Subject: New bench tank for mini protein gels

Hello,

We supply teaching and research labs and need our own vertical gel electrophoresis tank, running two protein gels at once. We expect to sell 5,000 a year. Factory cost should stay near €60 without leads.

It must take the glass plates labs already own: a 101 x 83 x 3 mm plate and a 101 x 73 x 1 mm plate, with gels of 0.75, 1 or 1.5 mm between. Real stacks measure 4.6 to 5.5 mm. Include two sets for 1 mm gels. The upper buffer must not leak past the glass during a run, and users want to watch the dye move.

Runs last up to 45 minutes at 200 V DC and 20 W, on the bench or in a 4 °C cold room. Buffer may warm to 50 °C. Two gels should need no more than 350 mL of buffer. Labs wash everything in water and mild detergent.

Bench space is tight: 210 x 125 mm at most, and 140 mm high without leads. Filled, it should weigh no more than 1.2 kg.

Use our existing leads. They end in shrouded 4 mm sockets with an M10 x 1.5 outside thread, and take a plug 19 mm long. Opening the tank must cut both poles before a finger can get in; work to IEC 61010-1 and its 12 mm test finger. It must not be possible to connect the tank the wrong way round.

People load it in wet gloves. No tools, and no push or pull above 40 N.

We assemble in-house and have milling, turning, sheet-metal work and 3D printing. Outside, we use the usual trade suppliers for castings, mouldings, rubber, glass, extrusions, stampings, plating and catalogue hardware.

Regards,
Product management

# The design

**What two wet gels at 200 V ask for**

1. **Load cases.** Current is 20 W / 200 V = 0.1 A, so contacts are easy and touch protection is not. The seal must accept a 0.9 mm spread in stack thickness without cracking 1 mm glass. Gloved hands may push 40 N.

**Where the gels stand**

2. **Back to back on one removable core.** Side by side, two plates take 202 mm. Inside a 210 mm tank with 3 mm walls that leaves 2 mm for guides and clamps. Back to back, the short plates become two walls of a shared upper chamber. It is 84 mm wide and 26.4 mm between glasses, and holds about 130 mL up to the short plates' tops. I put 140 mL there and 160 mL in the tank. The latter stands at least 18 mm deep, over gel edges 10 mm and an anode 11 mm above the floor.

3. **A one-piece core.** A frame bonded from two halves would put a seam across the chamber's floor. A single polycarbonate (PC) moulding, 95 mm high, has none. Ledges carry the glass and side guides leave it about 0.9 mm of total play.

**Sealing against glass that varies**

4. **A hollow seal.** A solid 5 mm silicone strip of 30 Shore A, squeezed 30%, pushes with about 1.1 MPa x 5 x 0.3 = 1.7 N/mm. A hollow arch, 6 mm high with 1 mm walls, should need about 0.38 N/mm; that estimate is to be tested. Stacks of 4.6 to 5.5 mm squeeze it by 0.9 to 1.8 mm, or 15 to 30%. The hard seat lies 7.2 mm from the door's back, so the thickest stack keeps 1.7 mm clear of it.

5. **Gasket arms over the spacers.** The arms press 44 to 49 mm from the centre, and the glass spacers lie at 41.5 to 50.5 mm. The thin plate is therefore backed there. The tips step up 1 mm and butt on the short plate's top edge.

**Clamping in wet gloves**

6. **Hinged doors, not thumbscrews.** Four screws a side would mean eight small wet threads per run. Two bottom-hinged doors need only a swing. Open, each leaves 5.7 mm between its knuckle and the free gasket, 0.2 mm more than a 5.5 mm stack.

7. **One latch at each end holds both doors.** Separate latches would need four pieces and load the core. A shared latch ties opposite lugs together, so their outward loads cancel. The two 70 mm gasket arms act 33.5 mm above the hinge and the lugs 58 mm above it: 0.38 x 140 x 33.5 / 58 / 2 = 15 N a lug. I allow 20 N.

8. **A ramp, then a flat.** The latch rises 6 mm. Its ramp draws each door in 1.2 mm over 3.6 mm. With friction of 0.3 the push is 2 x 20 x 0.70, plus about 4 N for the detent: 32 N. The solid seal would need about 100 N. The flat after the ramp gives the gasket no slope to push the latch back on.

**Cutting the current on opening**

9. **The leads travel with the lid.** A switch would add wiring in a wet place. Instead the leads screw into two lid bosses and their sockets drop onto plugs on the core. The plugs are 19 mm long, so contact ends by 19 mm of lift. The skirt overlaps the rim by 11.5 mm, so with a level lift the gap is then 7.5 mm high, too small for a 12 mm finger. The vents are about 3 mm wide: 5 mm would stop the finger, but not the 4 mm pin that the standard also tries above live parts.

10. **The core must stay down.** Two plug springs pull with about 7 N as the lid comes off, and the core with its glass weighs only 3.6 N. Two pairs of moulded jaws therefore pinch pegs on the tank's floor. At an estimated 7 N a jaw and 0.3 friction they add 4 x 7 x 0.3 = 8.4 N, for 12 N in all.

11. **One way round.** The red end's tab is 16 mm wide and the black end's window 13.5 mm, so the tab holds that end of a reversed lid about 17.5 mm up. A reversed core stands on a 14 mm rib.

**Platinum where it counts**

12. **One thin wire per pole.** Two 200 mm lengths of 0.3 mm wire weigh 0.61 g; 0.5 mm wire would weigh 1.7 g. The cost aim settles it. Both poles are platinum, so reversing the leads at the supply does not dissolve either. PTFE sleeves cover the upright runs, which keeps the electrodes level across the gels.

**Making 5,000 sets**

- **Tank, lid, core, doors, latches:** injection-moulded PC. Bonded sheet would need every tab, peg and hinge added by hand. PC also tolerates the sprung jaws and latch legs. Moulding asks for even walls, draft, and ribs or hollows in place of thick sections. One door mould and one latch mould serve both sides.
- **Core:** parted between its gasket faces, with slides for ends, top and rail; hinge holes are reamed in a jig.
- **Lid:** the boss threads need unscrewing cores.
- **Gaskets:** pressed silicone, with an open underside for release.
- **Hinge pins:** moulded acetal, slit so that the barbs spring.
- **Plugs:** turned from hexagon brass bar and gilded.
- **Glass:** plates and spacers cut from float glass.
- **Sleeves:** cut from PTFE tube.
- **Polarity rings and strips:** die-cut PC.
- **Bought:** platinum wire, lantern springs, M4 nuts and washers, shoulder screws, M3 inserts, rubber feet.

**Putting it together**

1. Stick feet and polarity strips on the tank.
2. Set the four inserts in the core.
3. Snap the springs on the plugs. Fit rings and plugs, each with a nut and washer under the cap.
4. Lace in the wires with their sleeves. Clamp each eye between washers with the second nut, so no plastic lies in the contact.
5. Enter each latch low, slide it up and fit its shoulder screws. Its hood then covers the nuts.
6. Press in the gaskets unstretched.
7. Lower the latches, hold the doors in place and snap in their pins.
8. Bond the spacers to the tall plates. Open the doors, slide each short plate in from above together with its tall plate, shut the doors and push the latches up.
9. Screw the leads into the lid with epoxy on their threads, the red one at the end whose window is open, and let them set.
10. Lower the core onto its pegs and put on the lid.

**Against the brief**

The model that follows doesn't yet have the guides, keys, spring clips and fill line asked for below; they hold up its release.

- **Size:** met as drawn, 185 x 108 x 125 mm over lid and tabs, where 210 x 125 x 140 mm is allowed.
- **Filled mass:** met by estimate. Tank 0.20, core with glass 0.37, lid 0.07 and buffer 0.30 make about 0.94 kg, against 1.2 kg.
- **Buffer:** met, 300 of at most 350 mL.
- **Existing leads:** their M10 x 1.5 thread and 19 mm plug length are matched. How deep their sockets sit in the bosses isn't shown and must be worked out from the buyer's drawing.
- **Plates and stacks:** met behind shut doors, 4.6 to 5.5 mm; two 1 mm sets are included. Loading the thickest stack isn't shown: it passes an open door with only 0.2 mm to spare, so the tolerances of hinge and gasket must be worked out, and loading in wet gloves tested.
- **Leakage:** to be tested. The gasket's bottom run presses where only gel backs the 1 mm plate, whose bow and stress there must be worked out first.
- **Seeing the dye:** met, through a clear tank and an open window in each door. The window ends 18 mm above the gel's lower edge; from there the dye is seen through the door's clear lower edge or below it.
- **Hand force:** 32 N worked for the latch with the thickest stack, about 18 N estimated for seating the core; to be tested. No step of a run needs a tool. Spring clips as strong as the jaws would raise the push that seats the core to 2 x (18 + 3.6) - 3.6 = 40 N, so they must be weaker, and the core seated with them in the test.
- **Touch protection:** missed so far. The openings keep out the 12 mm finger when the lid is lifted level, but lifted askew, one pole can part later than the other. Guides on the tank must hold the lid level until both poles part. They and keys on the core must each refuse a wrongly turned lid before a plug can touch; their heights are to be worked out, within 140 mm overall. Unscrewing one lead with the supply on would leave a plug tip, live through the buffer, only 0.5 mm inside its open boss. Both leads are therefore bonded into their bosses at the factory; a damaged lead then costs a lid. That the bond withstands a hand's twist is to be tested, as is IEC 61010-1 as a whole.
- **Wrong connection:** missed in part. Both lid bosses have the same thread, so only colour would keep loose leads from being swapped there; bonded leads stay where the factory puts them. Neither lid nor core seats reversed, but one end of a reversed lid can still drop; that both poles never connect at once is to be tested with the leads. A 19 mm plug can still touch at 17.5 mm of lift. A reversed core stands up to 14 mm high, where a rightly placed lid still reaches its plugs and no peg holds the core down. The guides and keys must end these faults. Nothing shown keeps the leads from being swapped at the supply: the buyer must say how they end there, and if in two loose plugs, they need a keyed connector.
- **4 to 50 °C:** the materials suit it, as PC and acetal keep their shape to about 100 °C; buffer temperature is to be tested. A constant 20 W for 45 minutes is 54 kJ, which would warm 300 mL by 43 K with no losses. From 20 °C that is 63 °C, so the instructions have bench runs start with buffer at 4 °C, for a mean of 47 °C. The upper 140 mL lies against most of each gel and can pass 50 °C even so: from 4 °C it can take only 140 x 4.18 x 46 = 27 kJ, half the heat. The test must measure it there; if it runs hotter, the power must be capped and the brief's 20 W is missed.
- **Washing:** met for tank and core, whose PC, silicone, glass and gilded plugs bear water and mild detergent. The lid is washed with its bonded leads; the buyer must say whether they bear it, and if not, they must be sealed. Solvents craze PC, and nothing may be autoclaved.
- **€60:** not costed; mouldings, platinum, bought parts and assembly must be priced before release. Shared moulds, thin platinum and catalogue hardware serve it.

Still open: the jaws stay bent while the core is seated, so their grip needs a creep test. If it fades, the core can rise live with the lid; a stainless spring clip, still to be sized, must back each pair. Filling the upper chamber above about 90 mm lets buffer through the wire inlet towards the brass terminal, so the core must get a fill line below that height. A trade-off I accept: latching takes two hands, one pinching the doors.

design.py (build123d, millimetres) builds the pieces and their assembly, and ends with product, the parts list, where each made piece names the folder of its shop programs. Its other words: bodies: what moves as one, the first standing still; joins: how the copies of a body hold; joints: a tree, each at 0 in the pose drawn; after: joints that move first; holds_by: the pair that keeps a setting, or hand, or load; loose: taken away before the rest moves; flexible: thin and springy; stops: copies that meet at the end of a range; followers: pushed along until they touch; order: each copy with the way it comes from, and how far; show: about six seconds of the product at work; comes_out: pulls right out; bends: pressed aside as the other moves; in_place: wound, tied or threaded where it sits; limbs: a latch, tab or flap that bends as part of its piece; yearly: how many are made in a year; spec: the ratings, loads, sizes and flows of such a product; turn: leaves its place by turning; aside: pushed off its place meanwhile; fills: oil, gas, sand, potting or vacuum in a vessel, not drawn. Part 1 of 2:

FILE: design.py
"""Mini vertical protein gel tank: a clear tank, a vented lid, and a core that clamps two gels behind latched doors."""
import math

from build123d import *

LENGTH, WIDTH, HEIGHT = 185, 108, 125
DRAFT = 0.6

# Tank. An outline is: the tip of the bowed end, its corner, the ear's peak, the start of the waist.
WALL, FOOT_D, FOOT_H, RIM = 3, 10, 1.5, 105
FLOOR = FOOT_H + WALL + 0.5
BASE_PLAN = (76.5, (66, 31.5), (51, 34.5), (47, 33.5))
RIM_PLAN = (87, (76.5, 40), (53, 46), (47.5, 41.5))
FOOT_X, FOOT_Y = 53, 24
TAB_X, TAB_T, TAB_W = 85.3, 2.6, {-1: 16, 1: 9}  # the red end's tab is too wide for the black end's window
TAB_STEP_W, TAB_STEP_H = 3.5, 16  # a lower shoulder behind the black end's tab
KEY_X, KEY_Y, KEY_T, KEY_H, KEY_STEP = -64, 3, 3, 14, 5
PEG_X, PEG_Y, PEG_D, PEG_H, PEG_NOSE = 68, -12.5, 3.5, 8, 2.5
STRIP_ARC, STRIP_W, STRIP_T, STRIP_Z, STRIP_R, ADHESIVE = 55, 10, 0.5, 98, 79, 0.1

# Lid
LID_PLAN = (LENGTH / 2, (80, 46.5), (51, WIDTH / 2 + 0.5), (45.5, 48))
SKIRT_Z, SKIRT_DRAFT, LID_TOP, LID_WALL = 93.5, 4, 109, 2.5
CROWN_STEP, CROWN = 8, [7, 6.9, 6.6, 6.1, 5.5, 4.6, 2.6, 0.5, 0, 0, 0, 0, 0]  # the dome's rise, from the middle outward
VENTS, VENT_PITCH, VENT_W, VENT_L = 9, 10.3, 3, 62  # too narrow for a 4 mm test pin
BOSS_D, BOSS_TOP, LEAD_THREAD = 16, 123.5, 10  # the maker's leads screw in here by their shrouded 4 mm sockets, and part with the lid
SEAT_X, SEAT_Y = 64, 44  # ribs that lie on the rim

# Gel plates: mini format, 101 x 73 x 1 on 101 x 83 x 3, with 1 mm spacers
PLATE_W, TALL_H, TALL_T, SHORT_H, SHORT_T, GEL_T, SPACER_W = 101, 83, 3, 73, 1, 1, 9

# Core; heights from its underside
CORE_H, CORE_WALL, CHAMBER_X, CHAMBER_Z, CHANNEL_Y, WEB_Y, FACE_Y = 95, 3, 42, 23.5, 6, 8.5, 11
END_IN, END_OUT, END_Y, CAP_TIP, SOLE_TIP = 55, 59, 28.2, 70, 72.5
CAP_Z, CHANNEL_X = CORE_H - CORE_WALL, CHAMBER_X + CORE_WALL
TOE_Y, TOE_H, KEY_ROOM = 29.7, 5, 2.3  # the tank's leaning walls steer toes and soles over the rib and onto the pegs
JAW_L, JAW_T, JAW_TAPER, JAW_H, JAW_GAP, JAW_FLARE, JAW_SLIT = 10.6, 1.9, 0.6, 12, 2.8, 0.7, 1.5  # two jaws pinch each peg with 7 N, and hold the core down against the leads' pull
ROOF_Z, ROOF_RISE, GAS_Y, GAS_Z = 20, 1.2, 4.5, 14.5  # the anode's gas runs up the rail's roof and out through both posts
LEDGE_Z, GUIDE_X, GUIDE_Y, GUIDE_Z = 10, PLATE_W / 2 + 0.3, 17.7, 47
BAR_Z, BAR_H, PLATE_LEAN = 63, 20, 10.2

# Gasket: a hollow arch astride a tongue in its groove. Plate pairs of 4.6, 5 and 5.5 squeeze it by 15, 22 and 30%, with 0.18, 0.27 and 0.38 N a millimetre
GROOVE_W, GROOVE_LIP, TONGUE_H, GASKET_TOP = 5, 2, 2, 89
GASKET_H, GASKET_WALL, GASKET_FIT, SQUEEZE, STEP_FIT = 6, 1, 0.4, 1.3, 0.1
GASKET_X, GASKET_Z = CHAMBER_X + GROOVE_LIP + GROOVE_W / 2, CHAMBER_Z - GROOVE_LIP - GROOVE_W / 2
RAIL_Z = GASKET_Z - GROOVE_W / 2 - GROOVE_LIP
GLASS_Y = WEB_Y + GASKET_H - SQUEEZE
DOOR_Y = GLASS_Y + SHORT_T + GEL_T + TALL_T

# Doors and latches
HINGE_Y, HINGE_Z, KNUCKLE_R, KNUCKLE_L, DOOR_BORE = 23.7, 20.5, 3.5, 7, 4  # an open door leaves 5.7 for the plates to pass the gasket
PIN_HOLE, PIN_PLAY, PIN_CORE, BARB_D, BARB_L, SLIT_W, SLIT_L = 5, 0.1, 2, 4.6, 2, 1.4, 7
DOOR_X, DOOR_TOP, DOOR_T, RIB, DOOR_SWING = END_IN - 0.3, 92, 3, 1.8, 180  # a door falls until it lies on the bench, or hangs against the ledges
WINDOW_X, WINDOW_Z, WINDOW_TOP, DOOR_RIBS = 41, 28, 82, (38, 73)
LUG_Z, LUG_H, LUG_X = 78, 4.5, 62.5
LATCH_Z, LATCH_TOP, LATCH_T, LATCH_TIP, FLANGE_T, STROKE = 71, 91.5, 2.8, 75, 2.5, 6
RAMP_L, RAMP_RISE, HOOD_R, SLIDE_PLAY = 3.6, 1.2, 4.5, 0.15
RUNNER_X, RUNNER_Y, LEG_T = 52, CHANNEL_Y - SLIDE_PLAY, 1.6  # two runners guide the latch in the post's channel over 34 mm
EAR_Y, EAR_Z, EAR_H, ENTRY = 8.3, 57, 3, 9.3  # ears behind the end plate keep it from tipping; they go in ENTRY below the locked place
TOOTH = [(-1, 0), (0, 0), (0.6, 0.75), (0.6, 1.35), (0, EAR_H), (-1, EAR_H)]  # a detent on each leg; the pair clicks in with 4 N and lets go at 8 N
SCREW_Y, SCREW_Z, SHOULDER_D, SHOULDER_L, SCREW_D, SCREW_L = 10.2, 79.2, 4, 3, 3, 5
INSERT_D, INSERT_L, INSERT_HOLE = 4, 5, 6.5  # M3 heat-set inserts

# Terminals: 4 mm plugs, 19 long
PLUG_X, PLUG_L, PLUG_D, COLLAR_AF, COLLAR_H = 60.5, 19, 3.95, 6.35, 3
NECK_D, NECK_Z, NECK_L = 3.3, 8.5, 11
LANTERN_D, LANTERN_T, LANTERN_RING, LEAVES, LEAF_GAP = 4.4, 0.15, 0.9, 6, 1  # it holds a socket with 3.5 N
RING_D, RING_T = 14, 1
STUD_D, STUD_L, STUD_HOLE, STUD_CHAMFER, THREAD_L, NUT_AF, NUT_H = 4, 10, 4.2, 0.5, 8, 7, 2  # M4
WASHER_D, WASHER_BORE, WASHER_T = 8, 4.3, 0.5  # ISO 7092
WIRE_D, WIRE_BEND, EYE_R, EYE_ARC, TAIL, WIRE_HOLE = 0.3, 1.2, 2.4, 330, 3, 1
EYE_Z = CAP_Z - NUT_H - WASHER_T - WIRE_D / 2
CATHODE_X, CATHODE_Z, ANODE_X, ANODE_Z = CHAMBER_X - 1, CHAMBER_Z + 3, CHANNEL_X + 0.6, 11
CRANK_X, INLET_Z = 50, 91.2  # the cathode enters the chamber above the gaskets' seal
WIRE_HOLES = [(CHANNEL_X, -EYE_R, INLET_Z), (CHANNEL_X, EYE_R, ANODE_Z), (-CHANNEL_X, EYE_R, ANODE_Z)]
SLEEVE_D, SLEEVE_BORE = 1, 0.4


def box(x0, x1, y0, y1):
    return [(x0, y0), (x1, y0), (x1, y1), (x0, y1)]


def pair(*outlines):
    """Polygons together with their mirror images, left and right."""
    with BuildSketch() as both:
        for points in outlines:
            with BuildLine():
                Polyline(*points, close=True)
            make_face()
        mirror(about=Plane.YZ)
    return both.sketch


def plan(sizes, inset, radius):
    """The waisted outline of tank and lid, with bowed ends and four ears."""
    tip, (x, y), ear, waist = sizes
    side = [(x, y), ear, waist, (-waist[0], waist[1]), (-ear[0], ear[1]), (-x, y)]
    with BuildSketch() as outline:
        with BuildLine():
            for s in (1, -1):
                ThreePointArc((s * x, -s * y), (s * tip, 0), (s * x, s * y))
                Polyline(*[(s * u, s * v) for u, v in side])
        make_face()
        if inset:
            offset(amount=-inset, kind=Kind.INTERSECTION)
        fillet(outline.vertices(), radius)
    return outline.sketch


def tub(inset):
    """The tank's tapered body, or the room so far inside it."""
    with BuildPart() as body:
        for sizes, z in ((BASE_PLAN, FOOT_H + (FLOOR - FOOT_H) * inset / WALL), (RIM_PLAN, RIM)):
            with BuildSketch(Plane.XY.offset(z)):
                add(plan(sizes, inset, 5 - inset * 0.7))
        loft()
        fillet(body.edges().group_by(Axis.Z)[0], 3.5 - inset * 0.7)
    return body.part


def make_tank():
    with BuildPart() as tank:
        add(tub(0))
        add(tub(WALL), mode=Mode.SUBTRACT)
        for side, width in TAB_W.items():  # push-off tabs
            with BuildSketch(Plane.XY.offset(RIM)), Locations((side * TAB_X, 0)):
                Rectangle(TAB_T, width)
            extrude(amount=HEIGHT - RIM, taper=1)
        fillet(tank.edges().filter_by(Axis.X).group_by(Axis.Z)[-1], 2.5)
        with BuildSketch(Plane.XY.offset(RIM)), Locations((TAB_X, TAB_W[1] / 2)):
            Rectangle(TAB_T - 0.4, 2 * TAB_STEP_W)
        extrude(amount=TAB_STEP_H, taper=1)
        fillet(tank.edges().filter_by(Axis.X).filter_by_position(Axis.Z, RIM + TAB_STEP_H - 0.1, RIM + TAB_STEP_H + 0.1).sort_by(Axis.Y)[-1], 2)
        back = -BASE_PLAN[0] + 1
        with BuildSketch(Plane.XZ.offset(-KEY_Y)) as key:  # stepped rib against a reversed core
            with Locations((0, FLOOR)):
                Polygon((back, -1), (KEY_X, -1), (KEY_X, KEY_H / 2 - 1), (KEY_X - KEY_STEP, KEY_H / 2 + 1), (KEY_X - KEY_STEP - 0.3, KEY_H), (back, KEY_H), align=None)
            fillet(key.vertices().filter_by(lambda v: v.X > back + 1 and v.Y > FLOOR), 1.5)
        with BuildPart(mode=Mode.PRIVATE) as rib:
            extrude(key.sketch, KEY_T, both=True)
            with BuildSketch(Plane.XY.offset(FLOOR - 1)):
                Polygon(*box(back - 1, KEY_X, KEY_Y - KEY_T / 2, KEY_Y + KEY_T / 2), align=None)
            extrude(amount=KEY_H + 2, taper=1, mode=Mode.INTERSECT)
        add(rib)
        with Locations((-PEG_X, PEG_Y, FLOOR), (PEG_X, PEG_Y, FLOOR)):  # pointed pegs for the core's jaws
            shank, upright = PEG_H - PEG_NOSE, (Align.CENTER, Align.CENTER, Align.MIN)
            Cone(PEG_D / 2, PEG_D / 2 - 0.05, shank, align=upright)
            with Locations((0, 0, shank)):
                Cone(PEG_D / 2 - 0.05, 0.5, PEG_NOSE, align=upright)
    return tank.part


def make_strip():
    """A self-adhesive polarity strip, bowed round the tank's end."""
    with BuildPart() as strip:
        with BuildSketch(Plane.XZ), Locations((STRIP_R + STRIP_T / 2, 0)):
            Rectangle(STRIP_T, STRIP_W)
        revolve(axis=Axis.Z, revolution_arc=STRIP_ARC)
    return strip.part


def hood(inset):
    """The lid's domed body, or the room so far inside it."""
    half, rises = WIDTH / 2 + 2, CROWN[:0:-1] + CROWN
    with BuildPart() as body:
        for k, rise in enumerate(rises):
            edge, middle = LID_TOP + rise**2 / 20 - inset, LID_TOP + 0.5 + rise - inset
            with BuildSketch(Plane.YZ.offset((k + 1 - len(CROWN)) * CROWN_STEP)):
                with BuildLine():
                    ThreePointArc((half, edge), (0, middle), (-half, edge))
                    Polyline((-half, edge), (-half, SKIRT_Z - 1), (half, SKIRT_Z - 1), (half, edge))
                make_face()
        loft()
        for z in (SKIRT_Z, HEIGHT):
            with BuildSketch(Plane.XY.offset(z)):
                add(plan(LID_PLAN, inset + (z - SKIRT_Z) * math.tan(math.radians(SKIRT_DRAFT)), 4 - inset * 0.7))
        loft(mode=Mode.INTERSECT)
        fillet(body.faces().sort_by(Axis.Z)[-1].edges(), 3 - inset * 0.8)
    return body.part


def make_lid():
    with BuildPart() as lid:
        add(hood(0))
        with BuildSketch(Plane.XY.offset(LID_TOP - 1)), GridLocations(2 * PLUG_X, 0, 2, 1):
            Circle(BOSS_D / 2)
        extrude(amount=BOSS_TOP - LID_TOP + 1, taper=1)
        fillet(lid.edges().group_by(Axis.Z)[-1], 1)
        add(hood(LID_WALL), mode=Mode.SUBTRACT)
        with BuildSketch(Plane.XY.offset(RIM)), GridLocations(2 * SEAT_X, 2 * SEAT_Y, 2, 2):
            Rectangle(1.5, 8)
        extrude(amount=LID_TOP - RIM - 1.5, taper=-1)
        with BuildSketch(Plane.XY.offset(RIM)), GridLocations(2 * PLUG_X, 0, 2, 1):
            Circle(LEAD_THREAD / 2)
        extrude(amount=HEIGHT - RIM, mode=Mode.SUBTRACT)
        with BuildSketch(Plane.XY.offset(HEIGHT - 7)), GridLocations(VENT_PITCH, 0, VENTS, 1):
            Rectangle(VENT_W + 0.3, VENT_L)
        extrude(amount=-11, taper=2, mode=Mode.SUBTRACT)
        with BuildSketch(Plane.XY.offset(LID_TOP + 1)):  # windows for the tabs; the red one is open to the end
            with Locations((TAB_X, TAB_STEP_W / 2)):
                Rectangle(TAB_T + 1.2, TAB_W[1] + TAB_STEP_W + 1)
            with Locations((-TAB_X - 3, 0)):
                Rectangle(TAB_T + 7.2, TAB_W[-1] + 1)
        extrude(amount=RIM - LID_TOP - 2, taper=2, mode=Mode.SUBTRACT)
    return lid.part


def band(width):
    """The gasket's U as a flat band."""
    with BuildSketch() as u:
        with BuildLine():
            FilletPolyline((-GASKET_X, GASKET_TOP), (-GASKET_X, GASKET_Z), (GASKET_X, GASKET_Z), (GASKET_X, GASKET_TOP), radius=GROOVE_W)
            offset(amount=width / 2, side=Side.BOTH)
        make_face()
    return u.sketch


def shelf(root, tip, z0, z1):
    """A bowed flange with a rounded rim, which stands out along x."""
    with BuildPart() as flange:
        with BuildSketch(Plane.XY.offset(z0)):
            with BuildLine():
                bow = ThreePointArc((root, -END_Y), (tip, 0), (root, END_Y))
                Line(bow @ 1, bow @ 0)
            make_face()
        extrude(amount=z1 - z0)
        with BuildSketch(Plane.YZ.offset(root)):
            Polygon(*box(-WIDTH, WIDTH, z0, z1), align=None)
        extrude(amount=tip - root + 1, taper=DRAFT, mode=Mode.INTERSECT)
        fillet(flange.edges().filter_by(GeomType.LINE, reverse=True), 0.9)
    return flange.part


def tooth(y, z, run=0):
    """A detent's outline; a notch for it may run on further down."""
    return [(y + out, z + up - (run if up < 1 else 0)) for out, up in TOOTH]


def post_channel():
    """The hollow of the right post, open to the end."""
    way_in = box(CHANNEL_Y - 1, EAR_Y + 0.3, EAR_Z - ENTRY - 0.2, EAR_Z - STROKE)
    with BuildPart() as channel:
        with BuildSketch(Plane.YZ.offset(END_OUT)):
            Polygon(*box(-CHANNEL_Y, CHANNEL_Y, -2, CAP_Z), align=None)
        extrude(amount=CHANNEL_X - END_OUT, taper=DRAFT)
        with BuildSketch(Plane.YZ.offset(END_OUT)):  # notches for the latch's teeth, locked and open, and the way in for its ears
            add(pair(tooth(CHANNEL_Y, EAR_Z), tooth(CHANNEL_Y, EAR_Z - STROKE, 1.2), way_in))
        extrude(amount=END_IN - END_OUT)
        with BuildSketch(Plane.YZ.offset(CHANNEL_X + 1)):  # gas window
            Polygon(*box(-GAS_Y, GAS_Y, GAS_Z, ROOF_Z + ROOF_RISE + 0.1), align=None)
        extrude(amount=-CORE_WALL - 1, taper=DRAFT)
    return channel.part


def rail_channel():
    """The hollow under the rail, whose roof rises to both ends."""
    with BuildPart() as channel:
        with BuildSketch():
            Rectangle(2 * CHAMBER_X + 0.8, 2 * CHANNEL_Y + 0.6)
        extrude(amount=CHAMBER_Z, taper=1)
        with BuildSketch(Plane.XZ):
            add(pair([(0, ROOF_Z), (CHAMBER_X + 1, ROOF_Z + ROOF_RISE), (CHAMBER_X + 1, CORE_H), (0, CORE_H)]))
        extrude(amount=WEB_Y, both=True, mode=Mode.SUBTRACT)
    return channel.part


def jaw_root():
    """The round groove in the end plate, into which the gap between two jaws runs out without a notch."""
    r, top = JAW_GAP / 2, JAW_H + 1
    with BuildPart() as groove:
        with BuildSketch(Plane.XZ):
            with BuildLine():
                Polyline((0, top + r), (0, 0), (r + JAW_FLARE, 0), (r, 2 * JAW_FLARE), (r, top))
                RadiusArc((r, top), (0, top + r), -r)
            make_face()
        revolve(axis=Axis.Z)
    return groove.part


def end_plates():
    """Both end plates, with their caps, soles, toes and jaws."""
    lean, inside, outside = END_Y * math.tan(math.radians(DRAFT)), JAW_GAP / 2, JAW_GAP / 2 + JAW_T
    with BuildPart() as end:
        with BuildSketch():
            Polygon((END_IN, 0), (END_IN + lean, -END_Y), (END_OUT, -END_Y), (END_OUT, END_Y), (END_IN + lean, END_Y), align=None)
        extrude(amount=CORE_H)
        add([shelf(END_OUT, CAP_TIP, CAP_Z, CORE_H + 1), shelf(END_OUT, SOLE_TIP, -0.2, CORE_WALL)])
        with BuildSketch(Plane.YZ.offset(END_IN + lean)):  # toes
            add(pair([(END_Y, 0), (TOE_Y - 1.2, 0), (TOE_Y, 1.2), (TOE_Y, TOE_H), (END_Y, TOE_H + 1)]))
        extrude(amount=END_OUT - END_IN - lean)
        with BuildSketch(Plane.YZ.offset(END_IN)):  # notches for the doors' lugs
            add(pair([(GUIDE_Y, LUG_Z - 0.7), (END_Y + 1, LUG_Z - 1.2), (END_Y + 1, LUG_Z + LUG_H + 1), (GUIDE_Y, LUG_Z + LUG_H + 0.5)]))
        extrude(amount=END_OUT - END_IN, mode=Mode.SUBTRACT)
        with BuildSketch(Plane.YZ.offset(END_OUT)), Locations((PEG_Y, 0)):  # jaws, flared below, in a gap of the sole
            Rectangle(2 * (outside + JAW_SLIT), 2 * JAW_H)
        extrude(amount=SOLE_TIP - END_OUT, taper=-DRAFT, mode=Mode.SUBTRACT)
        add(Pos(END_OUT, PEG_Y) * jaw_root(), mode=Mode.SUBTRACT)
        with BuildSketch(Plane.YZ.offset(END_OUT)), Locations((PEG_Y, 0)):
            add(pair([(inside + 1.5 * JAW_FLARE, -JAW_FLARE), (outside, -JAW_FLARE), (outside, JAW_H), (inside, JAW_H), (inside, 2 * JAW_FLARE)]))
        extrude(amount=JAW_L, taper=DRAFT)
        with BuildSketch(), Locations(Location((END_OUT, PEG_Y), -90)):  # the jaws thin toward their tips
            add(pair([(outside, 0), (outside, JAW_L), (outside - JAW_TAPER, JAW_L)]))
        extrude(amount=JAW_H, both=True, mode=Mode.SUBTRACT)
        mirror(about=Plane.YZ)
    return end.part


def make_core(drilled=True):
    lip_x, above, low = GASKET_X + GROOVE_W / 2 + GROOVE_LIP + 0.4, CORE_H + 1, LEDGE_Z - CORE_WALL
    rail, into_end = box(0, lip_x, RAIL_Z, CHAMBER_Z), END_IN + 1
    guide = [(GUIDE_X, GUIDE_Z - 10), (GUIDE_X + 2, GUIDE_Z - 10), (GUIDE_X + 2, GUIDE_Z - 2), (into_end, GUIDE_Z - 2), (into_end, GUIDE_Z), (GUIDE_X + 1, GUIDE_Z), (GUIDE_X, GUIDE_Z - 2)]
    upstand = [(GUIDE_X, LEDGE_Z - 1), (GUIDE_X + 2, LEDGE_Z - 1), (GUIDE_X + 2, LEDGE_Z + 5.5), (GUIDE_X + 1.2, LEDGE_Z + 5.5), (GUIDE_X, LEDGE_Z + 3)]
    layers = [  # outlines seen from the front, and how far each stands out to both sides
        (WEB_Y, [rail, box(CHAMBER_X, into_end, low, above)]),  # posts and rail
        (FACE_Y, [rail, box(CHAMBER_X, lip_x, RAIL_Z, above), box(lip_x, into_end, CAP_Z, above)]),  # gasket seat
        (SCREW_Y + INSERT_D, [box(GUIDE_X, into_end, SCREW_Z - INSERT_D, SCREW_Z + INSERT_D)]),  # bosses for the inserts
        (GLASS_Y + SHORT_T, [box(GUIDE_X, GUIDE_X + 2, LEDGE_Z - 1, GUIDE_Z - 5)]),  # ribs from the ledges to the side guides
        (GUIDE_Y, [guide]),  # side guides for the plates
        (HINGE_Y - KNUCKLE_R, [box(GASKET_X, into_end, low, LEDGE_Z + 0.17), upstand]),  # ledges
        (CORE_WALL / 2, [box(0, CHAMBER_X + 1, BAR_Z - BAR_H / 2, BAR_Z + BAR_H / 2), box(CATHODE_X - 3, CHAMBER_X + 1, CHAMBER_Z - 1, CATHODE_Z + 3)]),  # crossbar, gussets
    ]
    with BuildPart() as core:
        for depth, outlines in layers:
            with BuildSketch(Plane.XZ):
                add(pair(*outlines))
            extrude(amount=depth, both=True, taper=DRAFT)
        with BuildSketch(Plane.YZ):  # the ledges fall away, so that the plates lean off the gasket when the door opens
            add(pair([(DOOR_Y - TALL_T, LEDGE_Z), (DOOR_Y + 2.5, LEDGE_Z - 1.1), (DOOR_Y + 2.5, LEDGE_Z + 1), (DOOR_Y - TALL_T, LEDGE_Z + 1)]))
        extrude(amount=GUIDE_X, both=True, mode=Mode.SUBTRACT)
        add(end_plates())
        for turn in (Rot(0, 0, 0), Rot(0, 0, 180)):
            floor = Plane(turn * Plane.XZ.offset(WEB_Y).location)
            with BuildSketch(floor):  # gasket groove
                add(band(GROOVE_W))
            extrude(amount=FACE_Y - WEB_Y, mode=Mode.SUBTRACT)
            with BuildSketch(floor):  # its tongue
                add(band(GROOVE_W - 2 * GASKET_WALL))
            extrude(amount=TONGUE_H)
            add(turn * post_channel(), mode=Mode.SUBTRACT)
            with Locations(turn * Plane.YZ.offset(END_OUT).location):
                with Locations((-SCREW_Y, SCREW_Z), (SCREW_Y, SCREW_Z)):
                    Hole(INSERT_D / 2, INSERT_HOLE)
                if drilled:
                    with Locations((-HINGE_Y, HINGE_Z), (HINGE_Y, HINGE_Z)):
                        Hole(PIN_HOLE / 2, END_OUT - END_IN)
        add(rail_channel(), mode=Mode.SUBTRACT)
        with BuildSketch(Plane.XZ):  # windows in the posts' sides, in which the latches' ears run
            add(pair(box(RUNNER_X - 0.1, END_IN + 0.05, EAR_Z - ENTRY - 0.2, EAR_Z + EAR_H + 0.5)))
        extrude(amount=WEB_Y, both=True, mode=Mode.SUBTRACT)
        with Locations((-CATHODE_X, 0, CATHODE_Z), (CATHODE_X, 0, CATHODE_Z)):  # the cathode is laced through both gussets
            Cylinder(WIRE_HOLE / 2, CORE_WALL, rotation=(90, 0, 0), mode=Mode.SUBTRACT)
        with Locations(*WIRE_HOLES):
            Cylinder(WIRE_HOLE / 2, 2 * CORE_WALL + 1, rotation=(0, 90, 0), mode=Mode.SUBTRACT)
        with Locations((0, 0, CORE_H)), GridLocations(2 * PLUG_X, 0, 2, 1):
            Hole(STUD_HOLE / 2, CORE_WALL + 1)
        with BuildSketch(Plane.YZ.offset(KEY_X + KEY_ROOM)), Locations((KEY_Y, 0)):  # notch in the red end's sole for the tank's rib
            Rectangle(KEY_T + 2 * KEY_ROOM, 2 * JAW_H)
        extrude(amount=-KEY_X - KEY_ROOM - SOLE_TIP - 1, taper=-1, mode=Mode.SUBTRACT)
        split(bisect_by=Plane.XY, keep=Keep.TOP)
        split(bisect_by=Plane.XY.offset(CORE_H), keep=Keep.BOTTOM)
    return core.part


def arch(inset):
    """The gasket's round-backed body, or the room so far inside it; its tips step up over the short plate's top edge."""
    width, step = GROOVE_W - 2 * inset, LEDGE_Z + SHORT_H - STEP_FIT + inset
    with BuildPart() as body:
        for rise, keep in ((0, Keep.TOP), (SHORT_T, Keep.BOTTOM)):
            with BuildPart():
                ridge = extrude(band(width), GASKET_H + rise - inset)
                fillet(ridge.edges().group_by(Axis.Z)[-1], width / 2 - 0.2)
                split(bisect_by=Plane.XZ.offset(-step), keep=keep)
    return body.part


def make_gasket():
    """Drawn free, lying on its feet: they are tight beside the tongue, and its crown stands into the glass."""
    with BuildPart() as gasket:
        add(arch(0))
        extrude(band(GROOVE_W + GASKET_FIT), TONGUE_H)
        add(arch(GASKET_WALL), mode=Mode.SUBTRACT)
    return gasket.part


def barb_notches():
    """Room behind both knuckles, where the pins' barbs spring out and can be pinched shut again."""
    x = DOOR_X - KNUCKLE_L
    with BuildPart() as notches:
        with BuildSketch(Plane.XZ.offset(HINGE_Y + KNUCKLE_R)):
            add(pair(box(x - BARB_L - 1, x + 0.1, HINGE_Z - 2 * KNUCKLE_R, HINGE_Z + BARB_D / 2 + 0.5)))
        extrude(amount=DOOR_Y - HINGE_Y - KNUCKLE_R, taper=1)
    return notches.part


def make_door():
    """In the core's coordinates, at the front (-y)."""
    front, bottom, rib_x, parting = HINGE_Y + KNUCKLE_R, HINGE_Z - KNUCKLE_R, DOOR_X - RIB, Plane.XZ.offset(HINGE_Y)
    with BuildPart() as door:
        with BuildSketch(parting) as outline:
            Polygon(*box(-DOOR_X, DOOR_X, bottom - 1, DOOR_TOP), align=None)
            fillet(outline.vertices().group_by(Axis.Y)[-1], 3)
        extrude(amount=HINGE_Y - DOOR_Y, both=True, taper=1)
        with BuildSketch(Plane.YZ):  # the round lower edge falls back from the glass as the door opens
            Polygon((-DOOR_Y, HINGE_Z), (-DOOR_Y, CORE_H), (-front, CORE_H), (-front, HINGE_Z), (2.4 - HINGE_Y, HINGE_Z - 2.5), align=None)
            with Locations((-HINGE_Y, HINGE_Z)):
                Circle(KNUCKLE_R)
        extrude(amount=END_OUT, both=True, mode=Mode.INTERSECT)
        with BuildSketch(Plane.XZ.offset(front)), Locations((0, (WINDOW_Z + WINDOW_TOP) / 2)):
            RectangleRounded(2 * WINDOW_X, WINDOW_TOP - WINDOW_Z, 3)
        extrude(amount=DOOR_Y - front, taper=1, mode=Mode.SUBTRACT)
        with BuildSketch(Plane.XZ.offset(front)) as pockets:  # pockets, which leave ribs round the edge, round the window and across
            Polygon(*box(-rib_x, rib_x, HINGE_Z - 1, DOOR_TOP - RIB), align=None)
            Polygon(*box(-WINDOW_X - RIB, WINDOW_X + RIB, WINDOW_Z - RIB, WINDOW_TOP + RIB), align=None, mode=Mode.SUBTRACT)
            with Locations(*[(0, z) for z in DOOR_RIBS]):
                Rectangle(2 * DOOR_X, RIB, mode=Mode.SUBTRACT)
            with Locations((-DOOR_X, HINGE_Z), (DOOR_X, HINGE_Z)):
                Rectangle(2 * (KNUCKLE_L + BARB_L + 1 + RIB), 2 * (BARB_D / 2 + 0.5 + RIB), mode=Mode.SUBTRACT)
            fillet(pockets.vertices(), 1.5)
        extrude(amount=DOOR_Y + DOOR_T - front, taper=1.5, mode=Mode.SUBTRACT)
        add(barb_notches(), mode=Mode.SUBTRACT)
        with BuildSketch(parting):  # lugs for the latches
            add(pair(box(DOOR_X - 1, LUG_X, LUG_Z, LUG_Z + LUG_H)))
        extrude(amount=DOOR_Y - HINGE_Y, taper=1)
        with Locations((0, -HINGE_Y, HINGE_Z)), GridLocations(2 * DOOR_X, 0, 2, 1):
            Cylinder(DOOR_BORE / 2, 2 * KNUCKLE_L + 1, rotation=(0, 90, 0), mode=Mode.SUBTRACT)
    return door.part


def make_latch():
    """In the core's coordinates, at the right end, pushed up and locked."""
    face, gate_top, hook_top = END_OUT + LATCH_T, LATCH_TOP - FLANGE_T, LUG_Z - 0.5 + STROKE
    gate = [(GUIDE_Y, LUG_Z - 0.5), (HINGE_Y, LUG_Z - 0.5), (HINGE_Y, hook_top - RAMP_L), (HINGE_Y + RAMP_RISE, hook_top), (END_Y + 1, hook_top), (END_Y + 1, gate_top), (GUIDE_Y, gate_top)]
    with BuildPart() as latch:
        with BuildSketch(Plane.YZ.offset(END_OUT)):
            Polygon(*box(-END_Y, END_Y, LATCH_Z, LATCH_TOP), align=None)
            add(pair(gate), mode=Mode.SUBTRACT)
            with Locations((0, SCREW_Z + STROKE / 2)), GridLocations(2 * SCREW_Y, 0, 2, 1):
                SlotOverall(STROKE + SHOULDER_D, SHOULDER_D + 0.4, rotation=90, mode=Mode.SUBTRACT)
        extrude(amount=LATCH_T)
        add([shelf(face, LATCH_TIP, z, z + FLANGE_T) for z in (LATCH_Z, gate_top)])
        for radius, z0, z1, mode in ((RUNNER_Y, LATCH_Z + 1, LATCH_TOP - 1, Mode.ADD), (HOOD_R, LATCH_Z + FLANGE_T, LATCH_TOP, Mode.SUBTRACT)):
            with BuildSketch(Plane.XY.offset(z0)):  # hollow hood over the plug's nuts
                Polygon(*box(END_OUT, PLUG_X, -radius, radius), align=None)
                with Locations((PLUG_X, 0)):
                    Circle(radius)
                split(bisect_by=Plane.YZ.offset(END_OUT))
            extrude(amount=z1 - z0, mode=mode)
        with BuildSketch(Plane.YZ.offset(END_OUT)):  # runners, which end in sprung legs
            leg, floor = RUNNER_Y - LEG_T, LATCH_Z + FLANGE_T
            add(pair([(0, LATCH_Z), (leg, LATCH_Z), (leg, EAR_Z), (RUNNER_Y, EAR_Z), (RUNNER_Y, LATCH_TOP - 0.5), (HOOD_R, LATCH_TOP - 0.5), (HOOD_R, floor), (0, floor)]))
        extrude(amount=RUNNER_X - END_OUT, taper=DRAFT)
        with BuildSketch(Plane.YZ.offset(END_IN - SLIDE_PLAY)):  # ears
            add(pair(box(RUNNER_Y - 1, EAR_Y, EAR_Z, EAR_Z + EAR_H)))
        extrude(amount=RUNNER_X - END_IN + SLIDE_PLAY)
        with BuildSketch(Plane.YZ.offset(END_IN - SLIDE_PLAY)):  # detent teeth
            add(pair(tooth(RUNNER_Y, EAR_Z)))
        extrude(amount=END_OUT - END_IN + SLIDE_PLAY)
    return latch.part


def make_pin():
    """Its journal runs in the end plate; its slit shank snaps into the door's knuckle, between shoulder and barbs."""
    journal, shank, shoulder = (PIN_HOLE - PIN_PLAY) / 2, (DOOR_BORE - PIN_PLAY) / 2, END_OUT - DOOR_X
    barb = shoulder + KNUCKLE_L + PIN_PLAY
    with BuildPart() as pin:
        with BuildSketch(Plane.XZ):
            Polygon((0, 0), (journal, 0), (journal, shoulder), (shank, shoulder), (shank, barb), (BARB_D / 2, barb), (BARB_D / 2, barb + 0.4),
                    (shank - 0.3, barb + BARB_L), (0, barb + BARB_L), align=None)
        revolve(axis=Axis.Z)
        with Locations((0, 0, barb + BARB_L)):
            Box(SLIT_W, PIN_HOLE, 2 * SLIT_L, mode=Mode.SUBTRACT)
            with GridLocations(0, DOOR_BORE, 1, 2):  # flats, so that the pinched barbs pass the bore
                Box(PIN_HOLE, 1, 2 * BARB_L, mode=Mode.SUBTRACT)
        Cylinder(PIN_CORE / 2, 2 * (shoulder - 1), mode=Mode.SUBTRACT)
    return pin.part


def make_plug():
    """A solid pin with a neck for its lantern spring, on a hexagon collar with a stud."""
    r, neck, stud, top = PLUG_D / 2, NECK_D / 2, STUD_D / 2, COLLAR_H + PLUG_L
    with BuildPart() as plug:
        with BuildSketch(Plane.XZ):
            with BuildLine():
                Polyline((0, top), (0, -STUD_L), (stud - STUD_CHAMFER, -STUD_L), (stud, STUD_CHAMFER - STUD_L), (stud, 0), (COLLAR_AF, 0), (COLLAR_AF, COLLAR_H),
                         (r, COLLAR_H), (r, NECK_Z), (neck, NECK_Z), (neck, NECK_Z + NECK_L), (r, NECK_Z + NECK_L), (r, top - r))
                RadiusArc((r, top - r), (0, top), -r)
            make_face()
        revolve(axis=Axis.Z)
        with BuildSketch():
            RegularPolygon(COLLAR_AF / 2, 6, major_radius=False)
        extrude(amount=top + 1, both=True, mode=Mode.INTERSECT)
    return plug.part


def make_lantern():
    """Bowed leaves between two rings, open along one side to spring over the pin's head."""
    r, end, span = NECK_D / 2, NECK_L / 2 - 0.1, NECK_L / 2 - 0.1 - LANTERN_RING
    with BuildPart() as lantern:
        with BuildSketch(Plane.XZ):
            with BuildLine():
                for t in (0, LANTERN_T):
                    ThreePointArc((r + t, -span), (LANTERN_D / 2 - LANTERN_T + t, 0), (r + t, span))
                for s in (1, -1):
                    Polyline((r, s * span), (r, s * end), (r + LANTERN_T, s * end), (r + LANTERN_T, s * span))
            make_face()
        revolve(axis=Axis.Z, revolution_arc=350)
        with PolarLocations(r, LEAVES, start_angle=-5):
            Box(2, LEAF_GAP, 2 * span - 0.2, mode=Mode.SUBTRACT)
    return lantern.part


def electrode(corners):
    """Soft platinum wire as it is laced by hand through corners, with an eye round the right plug's stud, wound the way that the nut tightens."""
    with BuildPart() as wire:
        with BuildLine() as path:
            add(Pos(PLUG_X, 0, EYE_Z) * Edge.make_circle(EYE_R, start_angle=-90, end_angle=EYE_ARC - 90))
            FilletPolyline((PLUG_X, -EYE_R, EYE_Z), *corners, radius=WIRE_BEND)
        with BuildSketch(Plane(path.wire() @ 0, z_dir=path.wire() % 0)):
            Circle(WIRE_D / 2)
        sweep(path=path.wire())
    return wire.part


CATHODE_PATH = [(CRANK_X + 2, -EYE_R, EYE_Z), (CRANK_X - 2, -EYE_R, INLET_Z), (CATHODE_X, -EYE_R, INLET_Z), (CATHODE_X, -EYE_R, CATHODE_Z), (CATHODE_X, EYE_R, CATHODE_Z),
                (-CATHODE_X, EYE_R, CATHODE_Z), (-CATHODE_X, -EYE_R, CATHODE_Z), (-CATHODE_X, -EYE_R, CATHODE_Z + TAIL)]
ANODE_PATH = [(ANODE_X, -EYE_R, EYE_Z), (ANODE_X, -EYE_R, ANODE_Z), (-ANODE_X, -EYE_R, ANODE_Z), (-ANODE_X, -EYE_R, ANODE_Z + TAIL)]
CATHODE_SLEEVE, ANODE_SLEEVE = 62, 76  # from bend to bend


def make_cathode():
    return electrode(CATHODE_PATH)


def make_anode():
    return electrode(ANODE_PATH)


def tube(outside, bore, length):
    with BuildPart() as piece:
        with BuildSketch():
            Circle(outside / 2)
            Circle(bore / 2, mode=Mode.SUBTRACT)
        extrude(amount=length)
    return piece.part


def make_cathode_sleeve():
    return tube(SLEEVE_D, SLEEVE_BORE, CATHODE_SLEEVE)


def make_anode_sleeve():
    return tube(SLEEVE_D, SLEEVE_BORE, ANODE_SLEEVE)


def make_ring():
    return tube(RING_D, STUD_HOLE, RING_T)


def pane(width, height, thickness):
    with BuildPart() as glass:
        Box(width, height, thickness, align=(Align.CENTER, Align.MIN, Align.MIN))
    return glass.part


def make_tall_plate():
    return pane(PLATE_W, TALL_H, TALL_T)


def make_short_plate():
    return pane(PLATE_W, SHORT_H, SHORT_T)


def make_spacer():
    return pane(SPACER_W, TALL_H, GEL_T)


def make_shoulder_screw():
    """ISO 7379 pattern, shoulder 4 x 3, M3; the origin is under the shoulder."""
    with BuildPart() as screw:
        for d, z0, z1 in ((SCREW_D, -SCREW_L, 0), (SHOULDER_D, 0, SHOULDER_L), (7, SHOULDER_L, SHOULDER_L + 3)):
            with BuildSketch(Plane.XY.offset(z0)):
                Circle(d / 2)
            extrude(amount=z1 - z0)
        with BuildSketch(screw.faces().sort_by(Axis.Z)[-1]):
            RegularPolygon(1, 6, major_radius=False)
        extrude(amount=-1.8, mode=Mode.SUBTRACT)
    return screw.part


def make_insert():
    return tube(INSERT_D, SCREW_D, -INSERT_L)


def make_washer():
    return tube(WASHER_D, WASHER_BORE, WASHER_T)


def make_nut():
    with BuildPart() as nut:
        with BuildSketch():
            RegularPolygon(NUT_AF / 2, 6, major_radius=False)
            Circle(STUD_D / 2, mode=Mode.SUBTRACT)
        extrude(amount=NUT_H)
    return nut.part


def make_foot():
    with BuildPart() as foot:
        with BuildSketch():
            Circle(FOOT_D / 2)
        extrude(amount=-FOOT_H, taper=20)
    return foot.part

LEAN = math.atan((RIM_PLAN[0] - BASE_PLAN[0]) / (RIM - FOOT_H))
STRIP_X = BASE_PLAN[0] + (STRIP_Z - FOOT_H) * math.tan(LEAN)

if __name__ == "__main__":
    strip, gasket, door, latch, pin, plug, ring = make_strip(), make_gasket(), make_door(), make_latch(), make_pin(), make_plug(), make_ring()
    tall, short, spacer, screw, nut, foot = make_tall_plate(), make_short_plate(), make_spacer(), make_shoulder_screw(), make_nut(), make_foot()
    insert, washer, lantern = make_insert(), make_washer(), make_lantern()
    sides = first, second = Pos(0, 0, FLOOR), Pos(0, 0, FLOOR) * Rot(0, 0, 180)  # front or right (black); back or left (red)
    upright, outward = Rot(90, 0, 0), Rot(0, 90, 0)
    on_end = Pos(STRIP_X, 0, STRIP_Z) * Rot(0, math.degrees(LEAN), 0) * Pos(ADHESIVE - STRIP_R, 0, 0) * Rot(0, 0, -STRIP_ARC / 2)
    assembly = Compound(children=[
        Pos() * make_tank(),  # Tank-1
        *[place * foot for place in Pos(0, 0, FOOT_H) * GridLocations(2 * FOOT_X, 2 * FOOT_Y, 2, 2)],  # Foot
        on_end * strip,  # Black strip-1
        Rot(0, 0, 180) * on_end * strip,  # Red strip-1
        Pos() * make_lid(),  # Lid-1
        first * make_core(),  # Core-1
        *[s * Pos(0, -WEB_Y, 0) * upright * gasket for s in sides],  # Gasket
        *[s * door for s in sides],  # Door
        *[s * Pos(END_OUT, y, HINGE_Z) * Rot(0, -90, 0) * pin for s in sides for y in (-HINGE_Y, HINGE_Y)],  # Hinge pin
        *[s * latch for s in sides],  # Latch
        *[s * Pos(END_OUT, y, SCREW_Z) * outward * insert for s in sides for y in (-SCREW_Y, SCREW_Y)],  # Insert
        *[s * Pos(END_OUT, y, SCREW_Z) * outward * screw for s in sides for y in (-SCREW_Y, SCREW_Y)],  # Shoulder screw
        first * Pos(PLUG_X, 0, CORE_H) * ring,  # Black ring-1
        second * Pos(PLUG_X, 0, CORE_H) * ring,  # Red ring-1
        *[s * Pos(PLUG_X, 0, CORE_H + RING_T) * plug for s in sides],  # Plug
        *[s * Pos(PLUG_X, 0, CORE_H + RING_T + NECK_Z + NECK_L / 2) * lantern for s in sides],  # Lantern spring
        *[s * Pos(PLUG_X, 0, z) * nut for s in sides for z in (CAP_Z - NUT_H, EYE_Z - WIRE_D / 2 - WASHER_T - NUT_H)],  # Nut
        *[s * Pos(PLUG_X, 0, z) * washer for s in sides for z in (EYE_Z + WIRE_D / 2, EYE_Z - WIRE_D / 2 - WASHER_T)],  # Washer
        first * make_cathode(),  # Cathode-1
        second * make_anode(),  # Anode-1
        first * Pos(CATHODE_X, -EYE_R, INLET_Z - WIRE_BEND - CATHODE_SLEEVE) * make_cathode_sleeve(),  # Cathode sleeve-1
        second * Pos(ANODE_X, -EYE_R, EYE_Z - WIRE_BEND - ANODE_SLEEVE) * make_anode_sleeve(),  # Anode sleeve-1
        *[s * Pos(0, -GLASS_Y, LEDGE_Z) * upright * short for s in sides],  # Short plate
        *[s * Pos(x * (PLATE_W - SPACER_W) / 2, -GLASS_Y - SHORT_T, LEDGE_Z) * upright * spacer for s in sides for x in (-1, 1)],  # Spacer
        *[s * Pos(0, TALL_T - DOOR_Y, LEDGE_Z) * upright * tall for s in sides],  # Tall plate
    ])


def copies(name, *numbers):
    return [f"{name}-{n}" for n in numbers]


def made(folder, material, finish, **more):
    return {"folder": folder, "material": material, "finish": finish, **more}


def act(name, joint, grip, at, hold, by, curve):
    return {"act": name, "joint": joint, "from": curve[0][0], "to": curve[-1][0], "grip": grip, "at": at, "hold": hold, "by": by, "curve": curve, "source": "worked"}


UP, DOWN, TEAL, LID_LIFT, CORE_LIFT, PLATE_LIFT, DOOR_OPEN = [0, 0, 1], [0, 0, -1], "#2fae9f", 260, 155, 90, 100
FACES, ENDS = {"front": (1, -1), "back": (2, 1)}, {"black": (1, 1), "red": (2, -1)}  # the copy's number, and its side
OUT = {"lid": LID_LIFT, "core": CORE_LIFT}
UNLATCHED = {**OUT, "black latch": STROKE, "red latch": STROKE}
OPENING = [{"lid": LID_LIFT}, {"core": CORE_LIFT}, {f"{end} latch": STROKE for end in ENDS}, {f"{face} door": DOOR_OPEN for face in FACES}, {"front plates.slide": PLATE_LIFT}]
CLOSING = [dict.fromkeys(move, 0) for move in reversed(OPENING)]
LATCH_GRIP, DOOR_GRIP, PLATE_GRIP = [LATCH_TIP - 3, 0, FLOOR + LATCH_Z + FLANGE_T], [0, -HINGE_Y, FLOOR + DOOR_TOP], [0, -DOOR_Y, FLOOR + LEDGE_Z + TALL_H - 3]
LID_GRIP, CORE_GRIP = [0, -LID_PLAN[3][1], RIM - 5], [CHAMBER_X, 0, FLOOR + CORE_H - 2]
BACK_GRIP, PLATE_DRAG, BACK_DRAG = [0, HINGE_Y, FLOOR + DOOR_TOP], [["Gasket-1", "Short plate-1"]], [["Gasket-2", "Short plate-2"]]
LATCH_DRAG = [*[[copy, "Latch-1"] for copy in ("Core-1", *copies("Door", 1, 2))], *PLATE_DRAG]  # the detent, and the doors' lugs, which the gaskets load
PEG_DRAG, LEAD_DRAG = [["Core-1", "Tank-1"]], ["the sockets of the leads in the lid, on the plugs"]
DOOR_FALL = [[5, 0.8], [25, 0], [DOOR_OPEN, -0.12]]  # the gasket has pushed the door ajar
DOOR_SHUT = [[DOOR_OPEN, 0.13], [36, 0.6], [20, 1.4], [5, 1.8], [1, 6]]
PINS = {"front": (1, 4), "back": (2, 3)}
LEGS = [{"name": f"{end} latch leg {k}", "of": f"Latch-{n}", "box": [[RUNNER_X - 1, min(y, y * SCREW_Y), EAR_Z - 1], [END_OUT + 1, max(y, y * SCREW_Y), LATCH_Z - 1]],
         "at": [s * END_IN, s * y * (RUNNER_Y - LEG_T / 2), FLOOR + LATCH_Z - 1], "axis": [-s * y, 0, 0], "range": [0, 3]} for end, (n, s) in ENDS.items() for k, y in FACES.values()]
JAWS = [{"name": f"{end} {face} jaw", "of": "Core-1", "range": [0, 2.5], "at": [s * (END_OUT + 0.5), PEG_Y + y * (JAW_GAP + JAW_T) / 2, FLOOR], "axis": [0, 0, s * y],
         "box": [[f(s * (END_OUT + 0.5), s * SOLE_TIP), PEG_Y + f(0, y * (JAW_GAP / 2 + JAW_T + JAW_SLIT / 2)), f(-1, JAW_H + 1)] for f in (min, max)]}
        for end, (n, s) in ENDS.items() for face, (k, y) in FACES.items()]
LOWERED = {name: [0, 0, -STROKE] for name in (*copies("Latch", 1, 2), *[leg["name"] for leg in LEGS])}
LEAD_THREADS = [{"male": False, "d": LEAD_THREAD, "pitch": 1.5, "from": [x, 0, BOSS_TOP], "to": [x, 0, LID_TOP + 1]} for x in (-PLUG_X, PLUG_X)]

product = {
    "name": "Mini vertical protein gel electrophoresis tank",
    "yearly": 5000,
    "pieces": {
        "Tank": made("tank", "PC", "clear"),
        "Lid": made("lid", "PC", f"clear {TEAL}", threads=LEAD_THREADS),
        "Core": made("core", "PC", "#efeee6 plastic"),
        "Door": made("door", "PC", "clear"),
        "Latch": made("latch", "PC", f"{TEAL} plastic"),
        "Gasket": made("gasket", "silicone", "#6fd0c0 plastic"),
        "Hinge pin": made("hinge_pin", "acetal (POM)", "light grey plastic"),
        "Plug": made("plug", "brass C360", "gold"),
        "Black ring": made("ring", "PC", "black plastic"),
        "Red ring": made("ring", "PC", "#c01824 plastic"),
        "Black strip": made("strip", "PC", "black plastic", flexible=True),
        "Red strip": made("strip", "PC", "#a01420 plastic", flexible=True),
        **{name: {"bought": f"platinum wire {WIRE_D} mm, 99.95%, annealed, 200 long", "material": "platinum", "finish": "stainless steel", "flexible": True} for name in ("Cathode", "Anode")},
        "Cathode sleeve": made("cathode_sleeve", "PTFE", "white plastic", flexible=True),
        "Anode sleeve": made("anode_sleeve", "PTFE", "white plastic", flexible=True),
        "Tall plate": made("tall_plate", "soda-lime glass", "clear"),
        "Short plate": made("short_plate", "soda-lime glass", "clear"),
        "Spacer": made("spacer", "soda-lime glass", "clear"),
        "Shoulder screw": {"bought": "shoulder screw 4x3 M3, stainless A4, with nylon locking patch", "material": "stainless steel 316", "finish": "stainless steel", "grams": 1.4,
                           "threads": [{"male": True, "d": SCREW_D, "pitch": 0.5, "from": [0, 0, 0], "to": [0, 0, -SCREW_L]}]},
        "Insert": {"bought": f"INSERT M{SCREW_D}x{INSERT_L}"},
        "Lantern spring": {"bought": f"lantern spring for 4 mm plugs, {LANTERN_T} thick, gilded", "material": "beryllium copper", "finish": "gold", "grams": 0.1, "flexible": True},
        "Nut": {"bought": "ISO4035 M4", "material": "stainless steel 316", "finish": "stainless steel"},
        "Washer": {"bought": "small washer ISO 7092, 4.3x8x0.5, stainless A4", "material": "stainless steel 316", "finish": "stainless steel", "grams": 0.14},
        "Foot": {"bought": f"FOOT {FOOT_D}x{FOOT_H}", "finish": "light grey rubber"},
    },
    "bodies": {
        "tank": ["Tank-1"],
        "lid": ["Lid-1"],
        "core": ["Core-1", "Black ring-1", "Red ring-1", "Cathode-1", "Anode-1", "Cathode sleeve-1", "Anode sleeve-1", *copies("Gasket", 1, 2), *copies("Plug", 1, 2),
                 *copies("Lantern spring", 1, 2), *[copy for name in ("Nut", "Washer", "Insert", "Shoulder screw") for copy in copies(name, 1, 2, 3, 4)]],
        **{f"{end} latch": [f"Latch-{n}"] for end, (n, s) in ENDS.items()},
        **{f"{face} door": [f"Door-{n}", *copies("Hinge pin", *PINS[face])] for face, (n, s) in FACES.items()},
        **{f"{face} plates": [f"Tall plate-{n}", *copies("Spacer", 2 * n - 1, 2 * n)] for face, (n, s) in FACES.items()},
        **{f"{face} short plate": [f"Short plate-{n}"] for face, (n, s) in FACES.items()},
    },
    "joins": [
        *[[copy, "Tank-1", "glue"] for copy in (*copies("Foot", 1, 2, 3, 4), "Black strip-1", "Red strip-1")],
        *[[copy, "Core-1", "press"] for copy in (*copies("Gasket", 1, 2), *copies("Insert", 1, 2, 3, 4))],
        *[[copy, f"Door-{n}", "snap"] for face, (n, s) in FACES.items() for copy in copies("Hinge pin", *PINS[face])],
        *[[f"Lantern spring-{n}", f"Plug-{n}", "snap"] for n in (1, 2)],
        *[[f"Spacer-{n}", f"Tall plate-{(n + 1) // 2}", "glue"] for n in (1, 2, 3, 4)],
    ],
    "joints": [
        {"name": "lid", "type": "slide", "on": "tank", "moves": "lid", "at": [0, 0, RIM], "axis": UP, "range": [0, LID_LIFT], "loose": True},
        {"name": "core", "type": "slide", "on": "tank", "moves": "core", "at": [0, 0, FLOOR], "axis": UP, "range": [0, CORE_LIFT], "comes_out": True, "after": {"lid": LID_LIFT},
         "holds_by": "hand"},  # once it is off the pegs
        *[{"name": f"{end} latch", "type": "slide", "on": "core", "moves": f"{end} latch", "at": [s * END_OUT, 0, FLOOR + SCREW_Z], "axis": DOWN, "range": [0, STROKE],
           "after": OUT, "holds_by": [f"Latch-{n}", "Core-1"]} for end, (n, s) in ENDS.items()],
        *[{"name": f"{face} door", "type": "hinge", "on": "core", "moves": f"{face} door", "at": [0, s * HINGE_Y, FLOOR + HINGE_Z], "axis": [-s, 0, 0], "range": [0, DOOR_SWING],
           "after": UNLATCHED, "holds_by": [f"Latch-{n}", f"Door-{n}"]} for face, (n, s) in FACES.items()],  # both latches hold each door
        *[{"name": f"{face} plates", "type": "turn-slide", "on": "core", "moves": f"{face} plates", "at": [0, s * (DOOR_Y - TALL_T), FLOOR + LEDGE_Z], "about": [-s, 0, 0],
           "axis": [0, s * math.tan(math.radians(PLATE_LEAN)), 1], "range": {"slide": [0, PLATE_LIFT], "turn": [0, PLATE_LEAN]}, "loose": True,
           "after": {**UNLATCHED, f"{face} door": DOOR_OPEN}} for face, (n, s) in FACES.items()],
        *[{"name": f"{face} short plate", "type": "slide", "on": f"{face} plates", "moves": f"{face} short plate", "at": [0, s * GLASS_Y, FLOOR + LEDGE_Z], "axis": [0, -s, 0], "range": [0, 10],
           "loose": True, "after": {**UNLATCHED, f"{face} door": DOOR_OPEN, f"{face} plates.slide": PLATE_LIFT}} for face, (n, s) in FACES.items()],
    ],
    "limbs": LEGS + JAWS,
    "followers": [
        *[{"joint": f"{face} plates.turn", "between": [f"Tall plate-{n}", f"Door-{n}"], "toward": 1} for face, (n, s) in FACES.items()],
        *[{"joint": limb["name"], "between": [limb["name"], other], "toward": -1} for limbs, other in ((LEGS, "Core-1"), (JAWS, "Tank-1")) for limb in limbs],
    ],
    "bends": [[f"Gasket-{n}", f"Short plate-{n}"] for n in (1, 2)],
    "stops": [
        {"joint": "core", "at": 0, "between": ["Core-1", "Tank-1"]},
        *[{"joint": f"{end} latch", "at": at, "between": [f"Latch-{n}", f"Shoulder screw-{2 * n}"]} for end, (n, s) in ENDS.items() for at in (0, STROKE)],
        *[{"joint": f"{face} door", "at": at, "between": [f"Door-{n}", other]} for face, (n, s) in FACES.items() for at, other in ((0, f"Tall plate-{n}"), (DOOR_SWING, "Core-1"))],
    ],
    "order": [
        {"put": ["Tank-1"]},
        {"put": copies("Foot", 1, 2, 3, 4), "from": DOWN, "travel": 10},
        {"put": ["Black strip-1"], "from": [1, 0, 0], "travel": 20},
        {"put": ["Red strip-1"], "from": [-1, 0, 0], "travel": 20},
        {"group": "core", "steps": [
            {"put": ["Core-1"]},
            *[{"put": copies("Insert", 2 * n - 1, 2 * n), "from": [s, 0, 0], "travel": 30} for n, s in ENDS.values()],
            {"put": ["Black ring-1", "Red ring-1"], "from": UP, "travel": 10},
            *[step for wire, (n, s) in zip(("Cathode", "Anode"), ENDS.values()) for step in (
                {"group": f"plug {n}", "steps": [{"put": [f"Plug-{n}"]}, {"put": [f"Lantern spring-{n}"], "from": UP, "travel": 15}]},
                {"put": [f"@plug {n}"], "from": UP, "travel": 20},
                *[{"put": [f"{name}-{2 * n - 1}"], "path": [[0, 0, -10], [s * 30, 0, 0]]} for name in ("Nut", "Washer")],
                {"put": [f"{wire}-1"], "in_place": "threaded"},
                {"put": [f"{wire} sleeve-1"], "in_place": "threaded"},  # it slides onto the straight wire as that is laced in
                *[{"put": [f"{name}-{2 * n}"], "path": [[0, 0, -10], [s * 30, 0, 0]]} for name in ("Washer", "Nut")],
                {"put": [f"Latch-{n}"], "path": [[0, 0, -ENTRY], [s * 30, 0, 0]]},
                {"put": copies("Shoulder screw", 2 * n - 1, 2 * n), "from": [s, 0, 0], "travel": 30},
            )],
            *[step for n, s in FACES.values() for step in (
                {"put": [f"Gasket-{n}"], "from": [0, s, 0], "travel": 25},
                {"put": [f"Short plate-{n}"], "from": [0, s, 0], "travel": 25},
                {"group": f"plate {n}", "steps": [{"put": [f"Tall plate-{n}"]}, {"put": copies("Spacer", 2 * n - 1, 2 * n), "from": [0, -s, 0], "travel": 10}]},
                {"put": [f"@plate {n}"], "from": [0, s, 0], "travel": 25},
                {"put": [f"Door-{n}"], "from": [0, s, 0], "travel": 25, "aside": LOWERED},
            )],
            *[{"put": copies("Hinge pin", 2 * n - 1, 2 * n), "from": [s, 0, 0], "travel": 30} for n, s in ENDS.values()],
        ]},
        {"put": ["@core"], "from": UP, "travel": HEIGHT},
        {"put": ["Lid-1"], "from": UP, "travel": 40},
    ],
    "show": [{"move": move, "seconds": 0.6} for move in OPENING + CLOSING],
    "fills": [{"in": "Tank-1", "of": "water", "litres": 0.3}],  # running buffer, of which 0.14 stands between the plates
